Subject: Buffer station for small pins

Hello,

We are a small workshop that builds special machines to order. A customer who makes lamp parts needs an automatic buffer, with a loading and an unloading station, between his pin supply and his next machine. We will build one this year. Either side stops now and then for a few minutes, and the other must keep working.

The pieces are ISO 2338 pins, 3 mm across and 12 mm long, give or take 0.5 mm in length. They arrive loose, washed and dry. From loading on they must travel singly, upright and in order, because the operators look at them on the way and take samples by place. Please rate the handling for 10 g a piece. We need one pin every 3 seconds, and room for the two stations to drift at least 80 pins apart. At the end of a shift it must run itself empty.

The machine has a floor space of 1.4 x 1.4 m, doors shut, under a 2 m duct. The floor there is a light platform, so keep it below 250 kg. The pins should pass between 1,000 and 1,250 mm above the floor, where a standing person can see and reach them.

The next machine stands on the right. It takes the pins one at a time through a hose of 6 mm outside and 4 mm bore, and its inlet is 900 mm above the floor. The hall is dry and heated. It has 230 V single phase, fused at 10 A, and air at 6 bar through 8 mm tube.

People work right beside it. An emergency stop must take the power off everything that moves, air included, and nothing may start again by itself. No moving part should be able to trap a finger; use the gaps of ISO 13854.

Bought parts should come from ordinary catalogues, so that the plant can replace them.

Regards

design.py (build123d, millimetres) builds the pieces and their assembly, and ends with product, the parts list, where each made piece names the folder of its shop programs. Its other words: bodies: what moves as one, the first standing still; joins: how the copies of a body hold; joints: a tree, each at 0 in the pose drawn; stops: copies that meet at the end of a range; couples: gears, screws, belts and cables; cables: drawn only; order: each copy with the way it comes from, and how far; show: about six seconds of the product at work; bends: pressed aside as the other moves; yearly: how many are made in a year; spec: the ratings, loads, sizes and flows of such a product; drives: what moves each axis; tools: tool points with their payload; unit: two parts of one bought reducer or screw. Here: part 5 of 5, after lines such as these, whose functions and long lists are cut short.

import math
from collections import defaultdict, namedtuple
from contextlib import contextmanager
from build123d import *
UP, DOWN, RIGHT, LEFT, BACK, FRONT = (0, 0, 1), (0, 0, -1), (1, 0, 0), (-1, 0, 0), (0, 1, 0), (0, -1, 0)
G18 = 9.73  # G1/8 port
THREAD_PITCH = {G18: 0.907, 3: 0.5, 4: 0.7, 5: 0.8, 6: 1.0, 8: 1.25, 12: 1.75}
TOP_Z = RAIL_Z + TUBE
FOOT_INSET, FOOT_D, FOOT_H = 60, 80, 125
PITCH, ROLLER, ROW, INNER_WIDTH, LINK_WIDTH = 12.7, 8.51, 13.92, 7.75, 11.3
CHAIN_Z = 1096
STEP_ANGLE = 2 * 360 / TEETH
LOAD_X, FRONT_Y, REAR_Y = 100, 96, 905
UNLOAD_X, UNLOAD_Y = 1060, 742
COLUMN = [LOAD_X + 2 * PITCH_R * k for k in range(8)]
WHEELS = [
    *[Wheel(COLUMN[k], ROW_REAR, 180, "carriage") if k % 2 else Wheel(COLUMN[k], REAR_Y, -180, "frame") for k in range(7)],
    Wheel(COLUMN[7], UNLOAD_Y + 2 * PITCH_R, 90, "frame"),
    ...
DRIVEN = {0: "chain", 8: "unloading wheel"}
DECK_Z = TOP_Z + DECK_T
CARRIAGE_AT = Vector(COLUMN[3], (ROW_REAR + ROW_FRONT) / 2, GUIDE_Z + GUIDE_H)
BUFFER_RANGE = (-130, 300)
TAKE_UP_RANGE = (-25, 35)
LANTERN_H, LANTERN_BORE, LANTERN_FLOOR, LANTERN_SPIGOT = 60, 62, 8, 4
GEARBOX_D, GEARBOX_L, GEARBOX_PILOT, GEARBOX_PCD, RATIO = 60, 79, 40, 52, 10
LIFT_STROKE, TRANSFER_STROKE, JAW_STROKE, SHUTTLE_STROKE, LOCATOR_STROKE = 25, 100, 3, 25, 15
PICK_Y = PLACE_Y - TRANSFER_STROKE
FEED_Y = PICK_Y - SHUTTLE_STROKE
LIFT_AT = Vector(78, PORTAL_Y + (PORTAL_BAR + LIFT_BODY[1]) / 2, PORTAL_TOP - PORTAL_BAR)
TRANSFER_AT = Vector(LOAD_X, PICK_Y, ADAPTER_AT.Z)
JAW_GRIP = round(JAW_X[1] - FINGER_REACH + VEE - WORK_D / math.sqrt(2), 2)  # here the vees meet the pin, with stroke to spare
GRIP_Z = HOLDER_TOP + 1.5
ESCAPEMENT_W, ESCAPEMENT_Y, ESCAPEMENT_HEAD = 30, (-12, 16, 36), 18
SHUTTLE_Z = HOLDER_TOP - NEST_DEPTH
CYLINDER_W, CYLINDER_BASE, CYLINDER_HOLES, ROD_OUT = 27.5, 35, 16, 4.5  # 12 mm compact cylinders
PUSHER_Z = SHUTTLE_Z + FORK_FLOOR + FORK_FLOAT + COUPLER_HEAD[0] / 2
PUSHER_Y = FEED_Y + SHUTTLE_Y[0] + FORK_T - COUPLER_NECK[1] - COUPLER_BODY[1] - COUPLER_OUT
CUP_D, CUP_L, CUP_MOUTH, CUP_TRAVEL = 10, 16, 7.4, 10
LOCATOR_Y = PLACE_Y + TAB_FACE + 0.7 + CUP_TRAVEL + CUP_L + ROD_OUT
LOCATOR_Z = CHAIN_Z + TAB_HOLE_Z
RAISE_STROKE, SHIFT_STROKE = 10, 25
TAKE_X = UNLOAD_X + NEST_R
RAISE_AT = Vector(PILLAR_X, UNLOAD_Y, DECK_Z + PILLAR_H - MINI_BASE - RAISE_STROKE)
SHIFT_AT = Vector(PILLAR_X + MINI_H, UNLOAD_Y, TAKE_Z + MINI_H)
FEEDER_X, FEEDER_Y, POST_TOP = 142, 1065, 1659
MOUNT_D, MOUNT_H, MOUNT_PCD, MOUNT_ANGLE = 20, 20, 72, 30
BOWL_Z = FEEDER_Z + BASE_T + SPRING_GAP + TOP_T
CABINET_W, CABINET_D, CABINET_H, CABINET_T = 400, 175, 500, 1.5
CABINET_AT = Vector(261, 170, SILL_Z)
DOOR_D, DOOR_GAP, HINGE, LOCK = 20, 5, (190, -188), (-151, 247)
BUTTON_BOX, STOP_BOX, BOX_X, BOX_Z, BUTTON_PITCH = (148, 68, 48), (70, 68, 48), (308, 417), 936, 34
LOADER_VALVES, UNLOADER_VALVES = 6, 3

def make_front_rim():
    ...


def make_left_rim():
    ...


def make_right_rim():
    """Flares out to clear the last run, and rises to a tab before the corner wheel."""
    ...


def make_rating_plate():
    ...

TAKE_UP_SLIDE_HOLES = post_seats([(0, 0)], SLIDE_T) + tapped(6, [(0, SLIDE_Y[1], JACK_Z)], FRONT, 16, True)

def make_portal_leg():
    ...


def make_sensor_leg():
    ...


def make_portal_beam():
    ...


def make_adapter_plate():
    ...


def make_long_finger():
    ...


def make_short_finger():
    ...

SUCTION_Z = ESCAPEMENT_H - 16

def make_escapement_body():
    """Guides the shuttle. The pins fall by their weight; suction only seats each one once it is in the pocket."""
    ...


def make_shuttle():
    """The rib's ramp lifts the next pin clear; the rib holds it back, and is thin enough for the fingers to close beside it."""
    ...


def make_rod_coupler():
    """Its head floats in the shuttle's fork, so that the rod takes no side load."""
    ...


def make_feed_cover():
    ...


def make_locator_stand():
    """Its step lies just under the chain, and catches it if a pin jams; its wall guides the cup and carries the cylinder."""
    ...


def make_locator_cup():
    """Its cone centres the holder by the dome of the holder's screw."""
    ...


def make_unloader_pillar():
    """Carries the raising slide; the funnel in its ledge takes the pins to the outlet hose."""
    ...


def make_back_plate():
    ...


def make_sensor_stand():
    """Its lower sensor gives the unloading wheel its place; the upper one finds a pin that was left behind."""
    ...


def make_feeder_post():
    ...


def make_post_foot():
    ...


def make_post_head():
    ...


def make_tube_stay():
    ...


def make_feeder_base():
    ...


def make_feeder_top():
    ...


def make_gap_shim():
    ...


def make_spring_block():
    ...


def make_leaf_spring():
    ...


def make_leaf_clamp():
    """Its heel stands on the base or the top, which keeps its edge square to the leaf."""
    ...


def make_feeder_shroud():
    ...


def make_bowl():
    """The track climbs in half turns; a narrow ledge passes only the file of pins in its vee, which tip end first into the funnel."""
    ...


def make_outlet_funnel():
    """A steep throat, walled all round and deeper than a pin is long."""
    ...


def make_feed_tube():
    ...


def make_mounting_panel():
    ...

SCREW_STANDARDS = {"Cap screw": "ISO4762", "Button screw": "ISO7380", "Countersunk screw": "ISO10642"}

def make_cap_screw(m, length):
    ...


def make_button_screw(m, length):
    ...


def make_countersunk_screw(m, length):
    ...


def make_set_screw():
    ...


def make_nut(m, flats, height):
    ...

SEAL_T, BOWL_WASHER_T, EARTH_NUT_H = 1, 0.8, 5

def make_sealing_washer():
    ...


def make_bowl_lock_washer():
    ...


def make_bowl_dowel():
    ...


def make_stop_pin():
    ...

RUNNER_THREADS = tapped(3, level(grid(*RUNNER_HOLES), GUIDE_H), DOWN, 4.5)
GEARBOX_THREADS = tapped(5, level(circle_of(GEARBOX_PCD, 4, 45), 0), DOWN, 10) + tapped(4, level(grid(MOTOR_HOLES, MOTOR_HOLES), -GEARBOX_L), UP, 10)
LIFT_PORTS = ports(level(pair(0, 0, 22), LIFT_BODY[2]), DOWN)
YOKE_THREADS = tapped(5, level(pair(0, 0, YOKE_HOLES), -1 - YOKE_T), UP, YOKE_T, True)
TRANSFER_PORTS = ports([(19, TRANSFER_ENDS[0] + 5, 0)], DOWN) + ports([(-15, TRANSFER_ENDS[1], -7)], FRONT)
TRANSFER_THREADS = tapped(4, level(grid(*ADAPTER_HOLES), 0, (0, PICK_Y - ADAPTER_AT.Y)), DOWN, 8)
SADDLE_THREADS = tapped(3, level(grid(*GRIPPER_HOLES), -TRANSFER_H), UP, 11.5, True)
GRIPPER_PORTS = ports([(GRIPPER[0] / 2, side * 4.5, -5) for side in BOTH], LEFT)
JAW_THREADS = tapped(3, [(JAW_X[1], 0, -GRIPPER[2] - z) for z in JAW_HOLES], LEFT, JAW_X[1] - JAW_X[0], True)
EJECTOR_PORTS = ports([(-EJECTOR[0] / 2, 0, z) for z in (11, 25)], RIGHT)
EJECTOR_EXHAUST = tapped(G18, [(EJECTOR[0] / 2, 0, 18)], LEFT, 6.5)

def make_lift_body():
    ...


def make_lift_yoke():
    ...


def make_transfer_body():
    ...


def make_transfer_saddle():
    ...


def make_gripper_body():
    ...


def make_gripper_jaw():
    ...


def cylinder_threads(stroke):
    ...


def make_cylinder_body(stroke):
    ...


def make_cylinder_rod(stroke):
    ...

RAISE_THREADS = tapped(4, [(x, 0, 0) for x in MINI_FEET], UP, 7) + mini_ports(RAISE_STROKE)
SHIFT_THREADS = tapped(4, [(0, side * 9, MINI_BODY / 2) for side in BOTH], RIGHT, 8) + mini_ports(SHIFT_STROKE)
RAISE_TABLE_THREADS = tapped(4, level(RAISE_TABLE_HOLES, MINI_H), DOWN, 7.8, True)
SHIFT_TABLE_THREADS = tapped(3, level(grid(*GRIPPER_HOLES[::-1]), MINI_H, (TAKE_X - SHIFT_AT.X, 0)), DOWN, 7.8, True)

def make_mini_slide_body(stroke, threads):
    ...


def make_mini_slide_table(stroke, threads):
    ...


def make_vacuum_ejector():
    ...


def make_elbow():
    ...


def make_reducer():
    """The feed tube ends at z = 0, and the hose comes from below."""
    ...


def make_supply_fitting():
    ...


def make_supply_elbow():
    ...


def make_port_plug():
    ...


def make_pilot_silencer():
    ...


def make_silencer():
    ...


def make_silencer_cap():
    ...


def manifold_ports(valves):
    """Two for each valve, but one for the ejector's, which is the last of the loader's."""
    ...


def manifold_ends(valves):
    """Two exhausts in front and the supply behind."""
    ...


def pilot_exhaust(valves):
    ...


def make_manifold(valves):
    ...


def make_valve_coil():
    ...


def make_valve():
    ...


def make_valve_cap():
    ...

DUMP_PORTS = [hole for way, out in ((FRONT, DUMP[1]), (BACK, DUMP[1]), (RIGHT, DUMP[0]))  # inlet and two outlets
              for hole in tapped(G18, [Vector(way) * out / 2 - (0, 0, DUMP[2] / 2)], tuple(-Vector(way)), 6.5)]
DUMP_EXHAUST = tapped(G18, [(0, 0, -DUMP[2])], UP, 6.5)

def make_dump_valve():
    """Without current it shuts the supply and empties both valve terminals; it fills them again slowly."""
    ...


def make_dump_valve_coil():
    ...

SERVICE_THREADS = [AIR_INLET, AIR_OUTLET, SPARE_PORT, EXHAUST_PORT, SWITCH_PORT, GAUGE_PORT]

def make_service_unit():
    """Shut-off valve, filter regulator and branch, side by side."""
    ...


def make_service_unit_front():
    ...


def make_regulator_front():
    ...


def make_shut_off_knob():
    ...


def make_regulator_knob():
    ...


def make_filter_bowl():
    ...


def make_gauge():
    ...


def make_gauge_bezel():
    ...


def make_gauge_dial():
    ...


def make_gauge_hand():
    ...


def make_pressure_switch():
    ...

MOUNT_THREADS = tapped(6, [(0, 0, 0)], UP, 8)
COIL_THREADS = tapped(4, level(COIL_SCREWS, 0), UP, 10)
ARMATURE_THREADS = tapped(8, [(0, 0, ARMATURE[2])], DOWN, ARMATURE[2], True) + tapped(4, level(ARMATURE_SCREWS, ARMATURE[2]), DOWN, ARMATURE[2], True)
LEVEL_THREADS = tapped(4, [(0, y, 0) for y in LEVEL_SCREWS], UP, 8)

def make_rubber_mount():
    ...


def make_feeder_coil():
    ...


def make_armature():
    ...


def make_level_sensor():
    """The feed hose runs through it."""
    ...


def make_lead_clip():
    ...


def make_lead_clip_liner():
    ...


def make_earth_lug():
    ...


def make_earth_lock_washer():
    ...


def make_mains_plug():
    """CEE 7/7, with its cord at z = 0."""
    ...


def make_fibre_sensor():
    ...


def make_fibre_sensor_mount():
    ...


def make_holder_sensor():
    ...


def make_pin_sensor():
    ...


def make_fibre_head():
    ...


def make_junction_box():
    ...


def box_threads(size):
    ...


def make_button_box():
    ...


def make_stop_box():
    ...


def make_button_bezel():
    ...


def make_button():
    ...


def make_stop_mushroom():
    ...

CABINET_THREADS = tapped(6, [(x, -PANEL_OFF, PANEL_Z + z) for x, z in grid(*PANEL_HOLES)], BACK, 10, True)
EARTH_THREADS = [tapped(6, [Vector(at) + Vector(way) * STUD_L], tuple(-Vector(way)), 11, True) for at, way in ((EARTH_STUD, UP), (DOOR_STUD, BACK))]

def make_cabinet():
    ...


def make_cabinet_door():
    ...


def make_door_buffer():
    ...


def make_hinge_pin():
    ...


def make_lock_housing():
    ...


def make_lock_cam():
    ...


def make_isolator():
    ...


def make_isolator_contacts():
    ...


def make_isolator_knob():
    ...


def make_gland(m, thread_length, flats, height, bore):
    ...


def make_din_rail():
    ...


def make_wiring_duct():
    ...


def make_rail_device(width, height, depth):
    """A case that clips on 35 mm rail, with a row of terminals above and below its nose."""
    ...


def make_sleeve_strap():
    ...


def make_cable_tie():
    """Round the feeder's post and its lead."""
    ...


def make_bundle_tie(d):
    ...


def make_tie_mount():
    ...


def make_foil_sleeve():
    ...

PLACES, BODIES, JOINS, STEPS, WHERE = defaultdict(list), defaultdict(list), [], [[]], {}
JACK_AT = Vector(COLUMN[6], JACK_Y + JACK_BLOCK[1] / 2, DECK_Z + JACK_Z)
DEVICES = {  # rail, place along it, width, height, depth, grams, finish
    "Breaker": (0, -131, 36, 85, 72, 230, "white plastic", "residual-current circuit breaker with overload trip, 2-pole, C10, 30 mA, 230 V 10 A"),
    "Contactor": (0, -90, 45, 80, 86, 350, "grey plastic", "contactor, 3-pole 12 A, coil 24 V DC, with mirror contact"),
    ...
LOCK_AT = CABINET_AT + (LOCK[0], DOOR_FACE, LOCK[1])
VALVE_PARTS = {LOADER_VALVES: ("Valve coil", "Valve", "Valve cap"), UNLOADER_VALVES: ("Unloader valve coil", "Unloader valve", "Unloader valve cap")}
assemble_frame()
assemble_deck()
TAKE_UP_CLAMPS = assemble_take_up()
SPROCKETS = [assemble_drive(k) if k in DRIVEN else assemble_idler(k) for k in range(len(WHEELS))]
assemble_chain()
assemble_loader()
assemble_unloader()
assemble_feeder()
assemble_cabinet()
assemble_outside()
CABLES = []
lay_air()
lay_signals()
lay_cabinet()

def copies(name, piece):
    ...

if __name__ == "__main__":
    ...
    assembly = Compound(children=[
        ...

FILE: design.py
        *copies("Rod coupler", make_rod_coupler()),  # Rod coupler
        *copies("Thin nut M5", make_nut(5, 8, 2.5)),  # Thin nut M5
        *copies("Escapement body", make_escapement_body()),  # Escapement body
        *copies("Elbow", make_elbow()),  # Elbow
        *copies("Shuttle", make_shuttle()),  # Shuttle
        *copies("Feed cover", make_feed_cover()),  # Feed cover
        *copies("Cap screw M3x8", make_cap_screw(3, 8)),  # Cap screw M3x8
        *copies("Cap screw M4x25", make_cap_screw(4, 25)),  # Cap screw M4x25
        *copies("Locator stand", make_locator_stand()),  # Locator stand
        *copies("Locator cylinder", make_cylinder_body(LOCATOR_STROKE)),  # Locator cylinder
        *copies("Locator rod", make_cylinder_rod(LOCATOR_STROKE)),  # Locator rod
        *copies("Cap screw M4x30", make_cap_screw(4, 30)),  # Cap screw M4x30
        *copies("Locator cup", make_locator_cup()),  # Locator cup
        *copies("Portal leg", make_portal_leg()),  # Portal leg
        *copies("Sensor leg", make_sensor_leg()),  # Sensor leg
        *copies("Portal beam", make_portal_beam()),  # Portal beam
        *copies("Cap screw M8x35", make_cap_screw(8, 35)),  # Cap screw M8x35
        *copies("Lift body", make_lift_body()),  # Lift body
        *copies("Lift yoke", make_lift_yoke()),  # Lift yoke
        *copies("Adapter plate", make_adapter_plate()),  # Adapter plate
        *copies("Countersunk screw M5x16", make_countersunk_screw(5, 16)),  # Countersunk screw M5x16
        *copies("Transfer body", make_transfer_body()),  # Transfer body
        *copies("Transfer saddle", make_transfer_saddle()),  # Transfer saddle
        *copies("Gripper body", make_gripper_body()),  # Gripper body
        *copies("Gripper jaw", make_gripper_jaw()),  # Gripper jaw
        *copies("Cap screw M3x20", make_cap_screw(3, 20)),  # Cap screw M3x20
        *copies("Long finger", make_long_finger()),  # Long finger
        *copies("Cap screw M5x40", make_cap_screw(5, 40)),  # Cap screw M5x40
        *copies("Vacuum ejector", make_vacuum_ejector()),  # Vacuum ejector
        *copies("Cap screw M4x35", make_cap_screw(4, 35)),  # Cap screw M4x35
        *copies("Silencer", make_silencer()),  # Silencer
        *copies("Silencer cap", make_silencer_cap()),  # Silencer cap
        *copies("Fibre sensor mount", make_fibre_sensor_mount()),  # Fibre sensor mount
        *copies("Fibre sensor", make_fibre_sensor()),  # Fibre sensor
        *copies("Cap screw M4x14", make_cap_screw(4, 14)),  # Cap screw M4x14
        *copies("Holder sensor", make_holder_sensor()),  # Holder sensor
        *copies("Fibre head", make_fibre_head()),  # Fibre head
        *copies("Set screw", make_set_screw()),  # Set screw
        *copies("Sensor stand", make_sensor_stand()),  # Sensor stand
        *copies("Pin sensor", make_pin_sensor()),  # Pin sensor
        *copies("Unloader pillar", make_unloader_pillar()),  # Unloader pillar
        *copies("Cap screw M3x12", make_cap_screw(3, 12)),  # Cap screw M3x12
        *copies("Raise body", make_mini_slide_body(RAISE_STROKE, RAISE_THREADS)),  # Raise body
        *copies("Raise table", make_mini_slide_table(RAISE_STROKE, RAISE_TABLE_THREADS)),  # Raise table
        *copies("Back plate", make_back_plate()),  # Back plate
        *copies("Shift body", make_mini_slide_body(SHIFT_STROKE, SHIFT_THREADS)),  # Shift body
        *copies("Shift table", make_mini_slide_table(SHIFT_STROKE, SHIFT_TABLE_THREADS)),  # Shift table
        *copies("Short finger", make_short_finger()),  # Short finger
        *copies("Post foot", make_post_foot()),  # Post foot
        *copies("Feeder post", make_feeder_post()),  # Feeder post
        *copies("Post head", make_post_head()),  # Post head
        *copies("Tube stay", make_tube_stay()),  # Tube stay
        *copies("Feed tube", make_feed_tube()),  # Feed tube
        *copies("Reducer", make_reducer()),  # Reducer
        *copies("Level sensor", make_level_sensor()),  # Level sensor
        *copies("Feeder base", make_feeder_base()),  # Feeder base
        *copies("Earth lock washer", make_earth_lock_washer()),  # Earth lock washer
        *copies("Earth lug", make_earth_lug()),  # Earth lug
        *copies("Cap screw M6x10", make_cap_screw(6, 10)),  # Cap screw M6x10
        *copies("Spring block", make_spring_block()),  # Spring block
        *copies("Feeder coil", make_feeder_coil()),  # Feeder coil
        *copies("Countersunk screw M4x20", make_countersunk_screw(4, 20)),  # Countersunk screw M4x20
        *copies("Lead clip", make_lead_clip()),  # Lead clip
        *copies("Lead clip liner", make_lead_clip_liner()),  # Lead clip liner
        *copies("Cap screw M5x10", make_cap_screw(5, 10)),  # Cap screw M5x10
        *copies("Armature", make_armature()),  # Armature
        *copies("Leaf spring", make_leaf_spring()),  # Leaf spring
        *copies("Leaf clamp", make_leaf_clamp()),  # Leaf clamp
        *copies("Button screw M3x8", make_button_screw(3, 8)),  # Button screw M3x8
        *copies("Stop pin", make_stop_pin()),  # Stop pin
        *copies("Feeder top", make_feeder_top()),  # Feeder top
        *copies("Bowl dowel", make_bowl_dowel()),  # Bowl dowel
        *copies("Gap shim", make_gap_shim()),  # Gap shim
        *copies("Countersunk screw M4x16", make_countersunk_screw(4, 16)),  # Countersunk screw M4x16
        *copies("Feeder shroud", make_feeder_shroud()),  # Feeder shroud
        *copies("Button screw M3x6", make_button_screw(3, 6)),  # Button screw M3x6
        *copies("Rubber mount", make_rubber_mount()),  # Rubber mount
        *copies("Cap screw M6x12", make_cap_screw(6, 12)),  # Cap screw M6x12
        *copies("Bowl", make_bowl()),  # Bowl
        *copies("Outlet funnel", make_outlet_funnel()),  # Outlet funnel
        *copies("Bowl lock washer", make_bowl_lock_washer()),  # Bowl lock washer
        *copies("Cabinet", make_cabinet()),  # Cabinet
        *copies("Door buffer", make_door_buffer()),  # Door buffer
        *copies("Gland", make_gland(20, 9, 24, 26, 12)),  # Gland
        *copies("Gland nut", make_nut(20, 26, 5)),  # Gland nut
        *copies("Earth gland", make_gland(12, 8, 15, 21, 7)),  # Earth gland
        *copies("Earth gland nut", make_nut(12, 18, 5)),  # Earth gland nut
        *copies("Isolator", make_isolator()),  # Isolator
        *copies("Isolator knob", make_isolator_knob()),  # Isolator knob
        *copies("Isolator contacts", make_isolator_contacts()),  # Isolator contacts
        *copies("Sealing washer", make_sealing_washer()),  # Sealing washer
        *copies("Cap screw M8x12", make_cap_screw(8, 12)),  # Cap screw M8x12
        *copies("Mounting panel", make_mounting_panel()),  # Mounting panel
        *copies("DIN rail", make_din_rail()),  # DIN rail
        *copies("Wiring duct", make_wiring_duct()),  # Wiring duct
        *copies("Button screw M4x8", make_button_screw(4, 8)),  # Button screw M4x8
        *copies("Nut M4", make_nut(4, 7, 3.2)),  # Nut M4
        *copies("Breaker", make_rail_device(*DEVICES["Breaker"][2:5])),  # Breaker
        *copies("Contactor", make_rail_device(*DEVICES["Contactor"][2:5])),  # Contactor
        *copies("Control supply", make_rail_device(*DEVICES["Control supply"][2:5])),  # Control supply
        *copies("Motor supply", make_rail_device(*DEVICES["Motor supply"][2:5])),  # Motor supply
        *copies("Feeder controller", make_rail_device(*DEVICES["Feeder controller"][2:5])),  # Feeder controller
        *copies("Controller", make_rail_device(*DEVICES["Controller"][2:5])),  # Controller
        *copies("Safety relay", make_rail_device(*DEVICES["Safety relay"][2:5])),  # Safety relay
        *copies("Loading driver", make_rail_device(*DEVICES["Loading driver"][2:5])),  # Loading driver
        *copies("Unloading driver", make_rail_device(*DEVICES["Unloading driver"][2:5])),  # Unloading driver
        *copies("Earth terminals", make_rail_device(*DEVICES["Earth terminals"][2:5])),  # Earth terminals
        *copies("Terminals", make_rail_device(*DEVICES["Terminals"][2:5])),  # Terminals
        *copies("Cabinet door", make_cabinet_door()),  # Cabinet door
        *copies("Lock housing", make_lock_housing()),  # Lock housing
        *copies("Lock cam", make_lock_cam()),  # Lock cam
        *copies("Hinge pin", make_hinge_pin()),  # Hinge pin
        *copies("Front rim", make_front_rim()),  # Front rim
        *copies("Left rim", make_left_rim()),  # Left rim
        *copies("Right rim", make_right_rim()),  # Right rim
        *copies("Rating plate", make_rating_plate()),  # Rating plate
        *copies("Start button", make_button()),  # Start button
        *copies("Stop button", make_button()),  # Stop button
        *copies("Run-out button", make_button()),  # Run-out button
        *copies("Button box", make_button_box()),  # Button box
        *copies("Button bezel", make_button_bezel()),  # Button bezel
        *copies("Stop box", make_stop_box()),  # Stop box
        *copies("Stop mushroom", make_stop_mushroom()),  # Stop mushroom
        *copies("Service unit", make_service_unit()),  # Service unit
        *copies("Shut-off knob", make_shut_off_knob()),  # Shut-off knob
        *copies("Regulator knob", make_regulator_knob()),  # Regulator knob
        *copies("Filter bowl", make_filter_bowl()),  # Filter bowl
        *copies("Service unit front", make_service_unit_front()),  # Service unit front
        *copies("Regulator front", make_regulator_front()),  # Regulator front
        *copies("Cap screw M4x50", make_cap_screw(4, 50)),  # Cap screw M4x50
        *copies("Supply fitting", make_supply_fitting()),  # Supply fitting
        *copies("Supply elbow", make_supply_elbow()),  # Supply elbow
        *copies("Port plug", make_port_plug()),  # Port plug
        *copies("Pressure switch", make_pressure_switch()),  # Pressure switch
        *copies("Gauge", make_gauge()),  # Gauge
        *copies("Gauge bezel", make_gauge_bezel()),  # Gauge bezel
        *copies("Gauge dial", make_gauge_dial()),  # Gauge dial
        *copies("Gauge hand", make_gauge_hand()),  # Gauge hand
        *copies("Dump valve", make_dump_valve()),  # Dump valve
        *copies("Dump valve coil", make_dump_valve_coil()),  # Dump valve coil
        *copies("Valve coil", make_valve_coil()),  # Valve coil
        *copies("Valve", make_valve()),  # Valve
        *copies("Valve cap", make_valve_cap()),  # Valve cap
        *copies("Loader manifold", make_manifold(LOADER_VALVES)),  # Loader manifold
        *copies("Pilot silencer", make_pilot_silencer()),  # Pilot silencer
        *copies("Cap screw M4x40", make_cap_screw(4, 40)),  # Cap screw M4x40
        *copies("Unloader valve coil", make_valve_coil()),  # Unloader valve coil
        *copies("Unloader valve", make_valve()),  # Unloader valve
        *copies("Unloader valve cap", make_valve_cap()),  # Unloader valve cap
        *copies("Unloader manifold", make_manifold(UNLOADER_VALVES)),  # Unloader manifold
        *copies("Junction box", make_junction_box()),  # Junction box
        *copies("Tie mount", make_tie_mount()),  # Tie mount
        *copies("Tube tie", make_bundle_tie(8)),  # Tube tie
        *copies("Riser tie", make_bundle_tie(15)),  # Riser tie
        *copies("Foil sleeve", make_foil_sleeve()),  # Foil sleeve
        *copies("Sleeve strap", make_sleeve_strap()),  # Sleeve strap
        *copies("Cable tie", make_cable_tie()),  # Cable tie
        *copies("Mains plug", make_mains_plug()),  # Mains plug
    ])


def made(material, finish, *names, **more):
    return {name: {"folder": name.lower().replace(" ", "_").replace("-", "_"), "material": material, "finish": finish, **more} for name in names}


def female(holes):
    return [{"male": False, "d": h.tap, "pitch": THREAD_PITCH[h.tap], "from": list(h.at), "to": list(Vector(h.at) + Vector(h.along) * h.depth)} for h in holes]


def thread(d, start, end, male=True, pitch=None):
    return [{"male": male, "d": d, "pitch": pitch or THREAD_PITCH[d], "from": [0, 0, start], "to": [0, 0, end]}]


def unit(sold_as, *parts, **more):
    """Each part is name, material, finish, grams and, if it has any, threads."""
    return {name: {"bought": sold_as, "material": material, "finish": finish, "grams": grams, **({"threads": threads[0]} if threads else {}), **more}
            for name, material, finish, grams, *threads in parts}


S235, C45, ALUMINIUM = "mild steel S235", "steel C45", "aluminium 6061-T6"
GREEN, ORANGE, GREY, BLACK, BLUE = "#6f9c8b paint", "#f58a12 paint", "#d0d1c8 paint", "blackened steel", "#1672c4 paint"
PIECES = {
    **made(S235, GREEN, "Bottom front rail", "Bottom rear rail", "Bottom side rail", "Cross member", "Leg", "Station leg", "Station rail", "Top front rail", "Top rear rail",
           "Top left rail", "Top right rail", "Bearer", "Rail bed", "Hanging beam", "Hanger", "Air hanger", "Outrigger arm", "Button plate", "Weld bush"),
    **made(S235, ORANGE, "Front rim", "Left rim", "Right rim"),
    **made("aluminium 5052-H32", "aluminium", "Rating plate"),
    **made(ALUMINIUM, "black anodised", "Front plate", "Rear plate", "Outrigger plate", "Carriage plate", "Drive housing", "Motor lantern"),
    **made(ALUMINIUM, "aluminium", "Adapter plate", "Unloader pillar", "Back plate", "Sensor stand", "Feeder top", "Bowl"),
    **made(S235, BLACK, "Packing block", "Jack block", "Portal leg", "Sensor leg", "Portal beam", "Cylinder bracket", "Feeder base", "Spring block",
           "Leaf clamp"),
    **made(S235, BLACK, "Take-up slide", threads=female(TAKE_UP_SLIDE_HOLES[1:])),
    **made(C45, BLACK, "Holder", "Idler sprocket", "Drive sprocket", "Idler post", "Carriage post", "Wheel cap", "Escapement body", "Shuttle", "Feed cover", "Locator stand",
           "Carriage stop", "Rod coupler"),
    **made(C45, "steel", "Drive shaft", "Shaft spacer", "Long finger", "Short finger", "Locator cup"),
    **made("acetal (POM)", "black plastic", "Chain support"),
    **made(S235, "#3a7096 paint", "Feeder post", "Post foot", "Post head", "Tube stay"),
    **made(S235, BLUE, "Feeder shroud"),
    **made("spring steel", "steel", "Leaf spring", flexible=True),
    **made("stainless steel 304", "stainless steel", "Feed tube", "Outlet funnel", "Gap shim"),
    **made("galvanised steel DX51D", "zinc steel", "Mounting panel"),

    **made("PVC", "white plastic", "Riser trunking", "Left trunking", "Cross trunking", "Right trunking", "Leg trunking"),
    **{name: {"bought": name.replace(kind, standard)} for name in PLACES for kind, standard in SCREW_STANDARDS.items() if name.startswith(kind)},
    "Countersunk screw M6x16": {"bought": "ISO10642 M6x16", "finish": "zinc steel"},
    "Holder screw": {"bought": "ISO7380 M4x8", "finish": "zinc steel"},
    "Jack screw": {"bought": "ISO4017 M6x110"},
    "Set screw": {"bought": "ISO4026 M4x16"},
    "Nut M4": {"bought": "ISO4032 M4"},
    "Nut M6": {"bought": "ISO4032 M6"},
    "Thin nut M6": {"bought": "ISO4035 M6"},
    "Thin nut M12": {"bought": "ISO4035 M12"},
    "Thin nut M5": {"bought": "ISO4035 M5"},
    "Stop pin": {"bought": "ISO2338 8x55"},
    "Bowl dowel": {"bought": "ISO2338 4x12"},
    "Magnet": {"bought": "MAGNET 10x10"},
    "Dowel": {"bought": "ISO2338 5x20"},
    **{f"Idler bearing {name}": {"bought": "BEARING 6001"} for name in ("inner", "outer")},
    **{f"Drive bearing {name}": {"bought": "BEARING 6004"} for name in ("inner", "outer")},
    **unit("internal circlip DIN 472 28 x 1.2", ("Idler circlip", "spring steel", BLACK, 1.8), flexible=True),
    **unit("internal circlip DIN 472 42 x 1.75", ("Drive circlip", "spring steel", BLACK, 5.4), flexible=True),
    **unit("compression limiter for M6, 10 x 12", ("Support sleeve", "steel", "zinc steel", 4.3)),
    **unit("large washer ISO 7093 for M6, 18 x 1.6", ("Support washer", "steel", "zinc steel", 2.8)),
    **unit("P-clip DIN 3016, 6 x 12, rubber lined", ("Lead clip", "steel", "zinc steel", 4), ("Lead clip liner", "rubber", "black rubber", 0.7)),
    **unit("parallel key DIN 6885 A 6 x 6 x 14", ("Key", "steel", "steel", 3.6)),
    **unit("hexagon weld nut DIN 929 M12", ("Weld nut", S235, GREEN, 14, thread(12, 0, 10, False))),
    **unit("hexagon weld nut DIN 929 M6", ("Earth nut", S235, "steel", 2.5, thread(6, 0, EARTH_NUT_H, False))),
    **unit("bonded sealing washer M8, 8.7 x 14 x 1", ("Sealing washer", "steel", "zinc steel", 0.6)),
    **unit("serrated lock washer DIN 6798 A 8.4", ("Bowl lock washer", "spring steel", "zinc steel", 0.8)),
    **unit("machine mount with rubber pad and M12 x 100 stem, base 80, 500 kg", ("Levelling foot", "steel", "black paint", 260, thread(12, 37, FOOT_H))),
    **unit("ribbed square tube plug 40 x 40, for walls of 3 to 4", ("Tube plug", "LDPE", "black plastic", 10)),
    **unit("roller chain 08B-2, duplex, 652 pitches, riveted endless, with an ISO 606 K1 bent attachment on one side of every outer link", ("Chain", "steel", "dark steel", 12500)),
    **unit("profile rail and carriage miniature 15, 600 long, 4.61 kN", ("Guide rail", "bearing steel", "ground steel", 640), ("Guide runner", "bearing steel", "ground steel", 60, female(RUNNER_THREADS))),
    **unit("magnetic proximity sensor, block 16 x 30, range 60 mm, 24 V PNP 10 mA", ("Limit sensor", "PBT", "black plastic", 25)),
    **unit("torque-limiting shaft coupling 14 x 14, slit clamp hubs, elastomer spider for 0.1 mm of offset, set to 15 N m", ("Safety coupling", "steel", "steel", 240)),
    **unit("planetary gearbox size 60, 10:1, 15 N m rated, 24 N m peak, with slit clamp hub for NEMA 23", ("Gearbox case", "steel", "black paint", 680, female(GEARBOX_THREADS)),
           ("Gearbox carrier", "steel", "steel", 330), ("Gearbox sun", "steel", "steel", 80)),
    **unit("closed-loop stepper motor NEMA 23, 57 x 112, 3 N m, 48 V 4.2 A, with 1000-line encoder", ("Motor stator", "steel", "black paint", 1080),
           ("Motor rotor", "steel", "steel", 520), ("Motor encoder", "PA6", "black plastic", 80)),
    **unit("guided air cylinder 16 x 25, 121 N at 6 bar", ("Lift body", "aluminium", "aluminium", 290, female(LIFT_PORTS)), ("Lift yoke", "steel", "steel", 170, female(YOKE_THREADS))),
    **unit("flat rodless air cylinder slide 16 x 100, 121 N at 6 bar", ("Transfer body", "aluminium", "aluminium", 370, female(TRANSFER_PORTS + TRANSFER_THREADS)),
           ("Transfer saddle", "steel", "steel", 90, female(SADDLE_THREADS))),
    **unit("parallel gripper air cylinder, bore 10, 3 mm a jaw, 20 N at 6 bar", ("Gripper body", "aluminium", "aluminium", 45, female(GRIPPER_PORTS)), ("Gripper jaw", "steel", "steel", 8, female(JAW_THREADS))),
    **unit("compact air cylinder 12 x 25, outside thread M5, 68 N at 6 bar", ("Escapement cylinder", "aluminium", "black anodised", 90, female(cylinder_threads(SHUTTLE_STROKE))),
           ("Escapement rod", "stainless steel", "stainless steel", 14, thread(5, ROD_OUT, ROD_OUT + 10))),
    **unit("compact air cylinder 12 x 15, outside thread M5, 68 N at 6 bar", ("Locator cylinder", "aluminium", "aluminium", 70, female(cylinder_threads(LOCATOR_STROKE))),
           ("Locator rod", "stainless steel", "stainless steel", 11, thread(5, ROD_OUT, ROD_OUT + 10))),
    **unit("air cylinder slide table, twin bore 8, stroke 10, 60 N at 6 bar", ("Raise body", "aluminium", "aluminium", 65, female(RAISE_THREADS)), ("Raise table", "aluminium", "aluminium", 40, female(RAISE_TABLE_THREADS))),
    **unit("air cylinder slide table, twin bore 8, stroke 25, 60 N at 6 bar", ("Shift body", "aluminium", "black paint", 85, female(SHIFT_THREADS)), ("Shift table", "aluminium", "black paint", 50, female(SHIFT_TABLE_THREADS))),
    **unit("cylinder reed switch 24 V 10 mA, with two-core lead and groove clip", ("Reed switch", "PA6", "black plastic", 2)),
    **unit("vacuum ejector, nozzle 0.7, 6 bar", ("Vacuum ejector", "aluminium", "grey paint", 90, female(EJECTOR_PORTS + EJECTOR_EXHAUST))),
    **unit("push-in fitting M5, 4 mm tube, round body", ("Fitting", "brass", "nickel", 3, thread(5, 0, -3))),
    **unit("push-in elbow M5, 4 mm tube, swivelling", ("Elbow", "PBT", "black plastic", 5, thread(5, 0, -4))),
    **unit("push-in reducer, 8 mm to 6 mm tube, with clamp collets", ("Reducer", "PBT", "black plastic", 6)),
    **unit("push-in fitting G1/8, 8 mm tube", ("Supply fitting", "brass", "nickel", 14, thread(G18, 0, -5))),
    **unit("push-in elbow G1/8, 8 mm tube, swivelling", ("Supply elbow", "PBT", "black plastic", 12, thread(G18, 0, -5))),
    **unit("blanking plug G1/8 with hexagon socket and seal", ("Port plug", "brass", "nickel", 7, thread(G18, 0, -5))),
    **unit("air silencer M5, sintered", ("Pilot silencer", "brass", "nickel", 4, thread(5, 0, -4))),
    **unit("soft-start and exhaust solenoid valve 3/2, normally closed, G1/8, 24 V 2 W", ("Dump valve", "aluminium", "aluminium", 220, female(DUMP_PORTS + DUMP_EXHAUST)),
           ("Dump valve coil", "PA6", "black plastic", 50)),
    **unit("air silencer G1/8", ("Silencer", "aluminium", "aluminium", 16, thread(G18, 0, -5)), ("Silencer cap", "PA6", "#2f86d0 plastic", 2)),
    **{name: entry for valves, manifold in ((LOADER_VALVES, "Loader manifold"), (UNLOADER_VALVES, "Unloader manifold")) for name, entry in unit(
        f"valve terminal with {valves} solenoid valves 5/2, 24 V 1 W each, with exhaust throttles",
        (manifold, "aluminium", "aluminium", 60 + 40 * valves, female(manifold_ports(valves) + manifold_ends(valves) + pilot_exhaust(valves))),
        *zip(VALVE_PARTS[valves], ("PA6", "aluminium", "PA6"), ("black plastic", "aluminium", "black plastic"), (30, 18, 3))).items()},
    **unit("air service unit, 1 MPa, with shut-off valve, filter regulator and branch",
           ("Service unit", "aluminium", BLUE, 900, female(SERVICE_THREADS)), ("Service unit front", "ABS", "black plastic", 2), ("Regulator front", "ABS", "black plastic", 1.5),
           ("Shut-off knob", "PA6", "black plastic", 25), ("Regulator knob", "PA6", "black plastic", 70), ("Filter bowl", "PC", "clear", 27)),
    **unit("air gauge 50 mm, 0 to 1 MPa, G1/8 behind", ("Gauge", "steel", "black paint", 62, thread(G18, 0, -5)), ("Gauge bezel", "steel", "chrome", 8),
           ("Gauge dial", "aluminium", "white paint", 4), ("Gauge hand", "aluminium", "black paint", 0.2)),
    **unit("air pressure switch G1/8, 1 to 10 bar, 24 V 0.5 A", ("Pressure switch", "PA6", "light grey plastic", 150, thread(G18, 0, -5))),
    **unit("moulded earthed plug on the mains cord, 230 V 16 A", ("Mains plug", "PVC", "black plastic", 45)),
    **unit("rubber buffer mount 20 x 20 M6, stud and tapped hole", ("Rubber mount", "rubber", "black rubber", 18, female(MOUNT_THREADS) + thread(6, MOUNT_H, MOUNT_H + 10))),
    **unit("vibrator electromagnet (solenoid actuator) with its armature, 230 V 15 W, 60 N", ("Feeder coil", "steel", "black paint", 170, female(COIL_THREADS)),
           ("Armature", "steel", BLACK, 48, female(ARMATURE_THREADS))),
    **unit("fibre-optic sensor, 12 mm barrel on its mount, 24 V PNP 25 mA", ("Fibre sensor", "PBT", "orange plastic", 15), ("Fibre sensor mount", "brass", "dark steel", 25)),
    **unit("diffuse fibre-optic head, smooth sleeve 3 x 20", ("Fibre head", "stainless steel", "stainless steel", 1)),
    **unit("inductive proximity sensor, smooth 6.5 mm barrel, quasi-flush, range 3 mm, 24 V PNP 10 mA", ("Holder sensor", "stainless steel", "stainless steel", 8)),
    **unit("diffuse photoelectric sensor, smooth 4 mm barrel, range 20 mm, 24 V PNP 15 mA", ("Pin sensor", "stainless steel", "stainless steel", 3)),
    **unit("inductive ring sensor, static, for a 6 mm hose, 24 V PNP 10 mA", ("Level sensor", "PBT", "black plastic", 25, female(LEVEL_THREADS))),
    **unit("sensor and valve junction box, 12 sockets M8, 24 V 4 A", ("Junction box", "PA6", "black plastic", 160)),
    **unit("push-button station, three 22 mm buttons, 24 V", ("Button box", "ABS", "#d0d1c8 plastic", 170, female(box_threads(BUTTON_BOX))), ("Button bezel", "zinc", "chrome", 40),
           ("Start button", "PA6", "#0c9c74 plastic", 3), ("Stop button", "PA6", "#cc1420 plastic", 3), ("Run-out button", "PA6", "#143c9c plastic", 3)),
    **unit("emergency stop station, 40 mm head, 2 NC, 24 V", ("Stop box", "PC", "#ecc414 plastic", 110, female(box_threads(STOP_BOX))), ("Stop mushroom", "PA6", "#b8302c plastic", 60)),
    **unit("sheet steel enclosure 400 x 500 x 200, IP55, with hinged door and quarter-turn cam lock", ("Cabinet", "steel", GREY, 6900, female(CABINET_THREADS) + female(EARTH_THREADS[0])),
           ("Cabinet door", "steel", GREY, 2700, female(EARTH_THREADS[1])),
           ("Hinge pin", "steel", "zinc steel", 4), ("Lock housing", "PA6", "black plastic", 14), ("Lock cam", "steel", "zinc steel", 32)),
    **unit("main switch, 2-pole, 230 V 16 A, 22 mm centre mounting", ("Isolator", "PA6", "light grey plastic", 15, thread(22, -CABINET_T, -10, pitch=1.5)), ("Isolator knob", "PA6", "#c81c18 plastic", 8),
           ("Isolator contacts", "PA6", "black plastic", 60, thread(22, 0, 10, False, 1.5))),
    **unit("cable gland M20 x 1.5, nylon, with a sealing insert to suit its cables", ("Gland", "PA6", "light grey plastic", 12, thread(20, 0, -9, pitch=1.5)), ("Gland nut", "PA6", "light grey plastic", 2, thread(20, 0, 5, False, 1.5))),
    **unit("cable gland M12 x 1.5, cable 3.5 to 7 mm, nylon", ("Earth gland", "PA6", "light grey plastic", 4, thread(12, 0, -8, pitch=1.5)),
           ("Earth gland nut", "PA6", "light grey plastic", 1, thread(12, 0, 5, False, 1.5))),
    **unit("crimp lug M6 for the 2.5 mm2 earth wire", ("Earth lug", "copper", "tin", 1.5)),
    **unit("serrated lock washer DIN 6798 A 6.4", ("Earth lock washer", "spring steel", "zinc steel", 0.4)),
    **unit("top-hat rail EN 60715 35 x 7.5, 300 long", ("DIN rail", "steel", "zinc steel", 105)),
    **unit("slotted wiring duct 25 x 60, 300 long", ("Wiring duct", "PVC", "grey plastic", 70)),
    **{name: unit(sold_as + ", to clip on 35 mm rail", (name, "PC", finish, grams))[name] for name, (*_, grams, finish, sold_as) in DEVICES.items()},
    **unit("hook-and-loop cable strap 20 x 300 with a self-adhesive patch", ("Sleeve strap", "fabric", "black fabric", 4), flexible=True),
    **unit("cable tie 2.5 x 200, nylon, 80 N", ("Cable tie", "PA6", "black plastic", 0.6), flexible=True),
    **unit("cable tie 2.5 x 60, nylon, 80 N", ("Tube tie", "PA6", "white plastic", 0.2), flexible=True),
    **unit("cable tie 2.5 x 100, nylon, 80 N", ("Riser tie", "PA6", "white plastic", 0.3), flexible=True),
    **unit("cable tie mount 25 x 25, nylon, for an M4 screw", ("Tie mount", "PA6", "light grey plastic", 2)),
    **unit("self-adhesive rubber bumper 8 x 22", ("Door buffer", "rubber", "black rubber", 1)),
    **unit("wrap-round screening sleeve of foil-faced fabric, 520 long", ("Foil sleeve", "fabric", "aluminium", 90), flexible=True),
}


def hinge(name, on, at, axis=UP, **more):
    return {"name": name, "type": "hinge", "on": on, "moves": name, "at": list(at), "axis": list(axis), **more}


def slide(name, on, at, axis, span, **more):
    return {"name": name, "type": "slide", "on": on, "moves": name, "at": list(at), "axis": list(axis), "range": list(span), **more}


def air_drive(joint, fixed, moving, pull, push, speed):
    return {"joint": joint, "by": [fixed, moving], "rated": pull, "peak": push, "speed": speed}


def pose(seconds, **joints):
    return {"move": {name.replace("_", " "): value for name, value in joints.items()}, "seconds": seconds}


DRIVE_TORQUE, DRIVE_SPEED, BOWL_SWING = 15, 200, 0.25  # N m at the coupling's setting, degrees a second, degrees
BUFFER_STEP = 2 * PITCH / 6  # the carriage's move for each holder that one station is ahead
LEADERS = {k: 8 if 6 <= k <= 10 else 0 for k in range(len(WHEELS)) if k not in DRIVEN}  # the driven wheel on each idler's side of the carriage
LOADER_TIP, UNLOADER_TIP = (LOAD_X, PICK_Y, GRIP_Z + LIFT_STROKE), (TAKE_X, UNLOAD_Y, GRIP_Z + RAISE_STROKE)

product = {
    "name": "Serpentine chain buffer with loading and unloading stations",
    "yearly": 1,
    "pieces": PIECES,
    "bodies": dict(BODIES),
    # Welds are MAG fillets and butts; those of the bushes are dressed flush. The screws of holders, wheel caps, slides, grippers and feeder are set in medium threadlocker.
    "joins": JOINS,
    "joints": [
        slide("carriage", "frame", CARRIAGE_AT, BACK, BUFFER_RANGE),
        slide("take-up", "frame", (COLUMN[6], FRONT_Y, DECK_Z), BACK, TAKE_UP_RANGE, holds_by=[TAKE_UP_CLAMPS[0], "Take-up slide-1"]),
        hinge("jack screw", "frame", JACK_AT, BACK, range=[-360 * end / THREAD_PITCH[6] for end in TAKE_UP_RANGE[::-1]]),
        *[hinge(DRIVEN.get(k, f"idler {k}"), wheel.on, (wheel.x, wheel.y, CHAIN_Z)) for k, wheel in enumerate(WHEELS)],
        *[hinge(name + " rotor", "frame", (WHEELS[k].x, WHEELS[k].y, TOP_Z - LANTERN_H - GEARBOX_L)) for k, name in DRIVEN.items()],
        slide("insertion", "frame", LIFT_AT, DOWN, (0, LIFT_STROKE)),
        slide("transfer", "insertion", TRANSFER_AT, BACK, (0, TRANSFER_STROKE)),
        slide("loader jaw 1", "transfer", LOADER_TIP, LEFT, (0, JAW_STROKE)),
        slide("loader jaw 2", "transfer", LOADER_TIP, RIGHT, (0, JAW_STROKE)),
        slide("escapement", "frame", (LOAD_X, PUSHER_Y, PUSHER_Z), BACK, (0, SHUTTLE_STROKE)),
        slide("locator", "frame", (LOAD_X, LOCATOR_Y, LOCATOR_Z), FRONT, (0, CUP_TRAVEL)),
        slide("extraction", "frame", RAISE_AT, DOWN, (0, RAISE_STROKE)),
        slide("shift", "extraction", SHIFT_AT, RIGHT, (0, SHIFT_STROKE)),
        slide("unloader jaw 1", "shift", UNLOADER_TIP, FRONT, (0, JAW_STROKE)),
        slide("unloader jaw 2", "shift", UNLOADER_TIP, BACK, (0, JAW_STROKE)),
        # The bowl has no axle: it twists about its middle at 60 Hz on three slanted leaves, and rises 0.07 as it does; the base swings 0.9 as far against it
        hinge("bowl", "frame", (FEEDER_X, FEEDER_Y, BOWL_Z), range=[-BOWL_SWING, BOWL_SWING], flexes="Leaf spring-1"),
        hinge("door", "frame", CABINET_AT + (*HINGE, 0), range=[0, 112], after={"lock": 90}, holds_by="hand"),
        hinge("lock", "door", LOCK_AT, BACK, range=[0, 90], holds_by=["Lock cam-1", "Lock housing-1"]),
    ],
    "stops": [
        *[{"joint": "carriage", "at": end, "between": ["Carriage stop-1", "Rail bed-1"]} for end in BUFFER_RANGE],
        *[{"joint": "take-up", "at": end, "between": ["Take-up slide-1", TAKE_UP_CLAMPS[0]]} for end in TAKE_UP_RANGE],
        {"joint": "locator", "at": CUP_TRAVEL, "between": ["Locator cup-1", "Holder screw-3"]},
        {"joint": "door", "at": 112, "between": ["Cabinet door-1", "Cabinet-1"]},
    ],
    "couples": [
        # In the loops these ratios hold while the carriage stands; as it moves, each wheel there gains or loses on the one before
        *[{"follows": f"idler {k}", "drive": DRIVEN[leader], "between": [SPROCKETS[k], SPROCKETS[leader]], "belt": "Chain-1", "crossed": WHEELS[k].wrap > 0,
           "ratio": -math.copysign(1, WHEELS[k].wrap)} for k, leader in LEADERS.items()],
        *[{"follows": name + " rotor", "drive": name, "ratio": RATIO, "between": [f"Gearbox sun-{n}", f"Gearbox carrier-{n}"], "unit": True} for n, name in enumerate(DRIVEN.values(), 1)],
        {"follows": "take-up", "drive": "jack screw", "ratio": -THREAD_PITCH[6] / 360, "between": ["Take-up slide-1", "Jack screw-1"]},
    ],
    "bends": [[f"Leaf spring-{k}", f"Spring block-{k + 3}"] for k in (2, 3)],  # clamped at both ends like the first leaf
    "drives": [
        # The carriage has no drive: the chain draws it along by a sixth of what one wheel gains on the other
        *[{"joint": name, "by": [f"Motor stator-{n}", f"Motor rotor-{n}"], "rated": DRIVE_TORQUE, "peak": DRIVE_TORQUE, "speed": DRIVE_SPEED, "brake": False}
          for n, name in enumerate(DRIVEN.values(), 1)],
        air_drive("insertion", "Lift body-1", "Lift yoke-1", 90, 121, 150),
        air_drive("transfer", "Transfer body-1", "Transfer saddle-1", 121, 121, 200),
        air_drive("escapement", "Escapement cylinder-1", "Escapement rod-1", 51, 68, 170),
        air_drive("locator", "Locator cylinder-1", "Locator rod-1", 51, 68, 100),
        air_drive("extraction", "Raise body-1", "Raise table-1", 45, 60, 150),
        air_drive("shift", "Shift body-1", "Shift table-1", 45, 60, 150),
        # One piston moves both jaws of a gripper
        *[air_drive(f"{name} jaw {jaw}", f"Gripper body-{k + 1}", f"Gripper jaw-{2 * k + jaw}", 20, 20, 60) for k, name in enumerate(("loader", "unloader")) for jaw in (1, 2)],
        {"joint": "bowl", "by": ["Feeder coil-1", "Armature-1"], "rated": 0.5, "peak": 0.75, "speed": 250},
    ],
    "tools": [{"on": "Gripper body-1", "at": list(LOADER_TIP), "payload_kg": 0.01}, {"on": "Gripper body-2", "at": list(UNLOADER_TIP), "payload_kg": 0.01}],
    # 230 V 10 A: mains cord, main switch, breaker with 30 mA trip; feeds the control supply and, through the contactor, the motor supply and the feeder controller.
    # 48 V 10 A: motor supply to the two drivers (5.6 A peak); each reaches its 4.2 A motor and its encoder by a cable of its own through the foil sleeve.
    # 24 V 5 A: control supply to controller and safety relay, through 2 A fuses to the sensors and the nine 1 W valve coils, and by the safety relay to the 2 W dump valve.
    # Feeder coil: feeder controller, by the pale cable on the post; it rests while pins stand in the level sensor. There are no brakes and no fans.
    # Inputs: twelve reed switches, two holder sensors, fibre sensor, pin sensor, level sensor and two carriage limits, by the two junction boxes and their trunk cables;
    # three buttons and the pressure switch by the cables in the front right trunking, which also holds the dump valve's; and the safety relay's state.
    # After every start each wheel creeps to its own holder sensor, which then checks every step; a slip, or a pin left in its holder, stops the machine.
    # Emergency stop: both channels to the safety relay, which takes the torque off both drivers and drops the contactor and the dump valve.
    # START resets it only if the contactor's mirror contact has closed. The 5/2 valves are left as they stand, so no stroke begins.
    # Earth: cabinet, door, frame, feeder post, feeder base, both supplies and the feeder controller each have their own wire to the earth terminals.
    # Air, 6 bar: service unit, dump valve, both valve terminals. After a stop or a power cut no cylinder is under pressure, and each can be moved by hand.
    # The chain runs open; the couplings slip at 300 N in it, which is 1780 N at the carriage.
    "cables": CABLES,
    "order": STEPS[0],
    "show": [
        pose(0.5, chain=-STEP_ANGLE, unloading_wheel=-STEP_ANGLE, escapement=SHUTTLE_STROKE, bowl=BOWL_SWING),
        pose(0.5, locator=CUP_TRAVEL, insertion=LIFT_STROKE, bowl=-BOWL_SWING, extraction=RAISE_STROKE),
        pose(0.3, loader_jaw_1=JAW_GRIP, loader_jaw_2=JAW_GRIP, unloader_jaw_1=JAW_GRIP, unloader_jaw_2=JAW_GRIP, bowl=BOWL_SWING),
        pose(0.4, insertion=0, bowl=-BOWL_SWING, extraction=0),
        pose(0.9, transfer=TRANSFER_STROKE, shift=SHIFT_STROKE, escapement=0, bowl=BOWL_SWING),
        pose(0.4, insertion=LIFT_STROKE, bowl=-BOWL_SWING, extraction=RAISE_STROKE),
        pose(0.3, loader_jaw_1=0, loader_jaw_2=0, unloader_jaw_1=0, unloader_jaw_2=0, bowl=BOWL_SWING),
        pose(0.4, insertion=0, locator=0, bowl=-BOWL_SWING, extraction=0),
        pose(0.9, transfer=0, shift=0, chain=-2 * STEP_ANGLE, carriage=-BUFFER_STEP, bowl=BOWL_SWING),
        pose(0.6, chain=-4 * STEP_ANGLE, carriage=-3 * BUFFER_STEP, bowl=-BOWL_SWING),
        pose(1.2, chain=-8 * STEP_ANGLE, unloading_wheel=-8 * STEP_ANGLE, carriage=0, bowl=0),
    ],
    "spec": {
        "grams": 201000,  # estimated: 190 kg, and 11 kg of packing blocks
        "volts": 230,
        "watts": 650,
        # Suction under the shuttle's pocket; the 0.8 bar is the vacuum once a seated pin covers the hole
        "flows": [{"of": "air", "bar": 0.8, "in": [LOAD_X, FEED_Y, SHUTTLE_Z - 1], "out": [LOAD_X - ESCAPEMENT_W / 2 + 1, FEED_Y, DECK_Z + SUCTION_Z], "bore": 1.5}],
    },
}
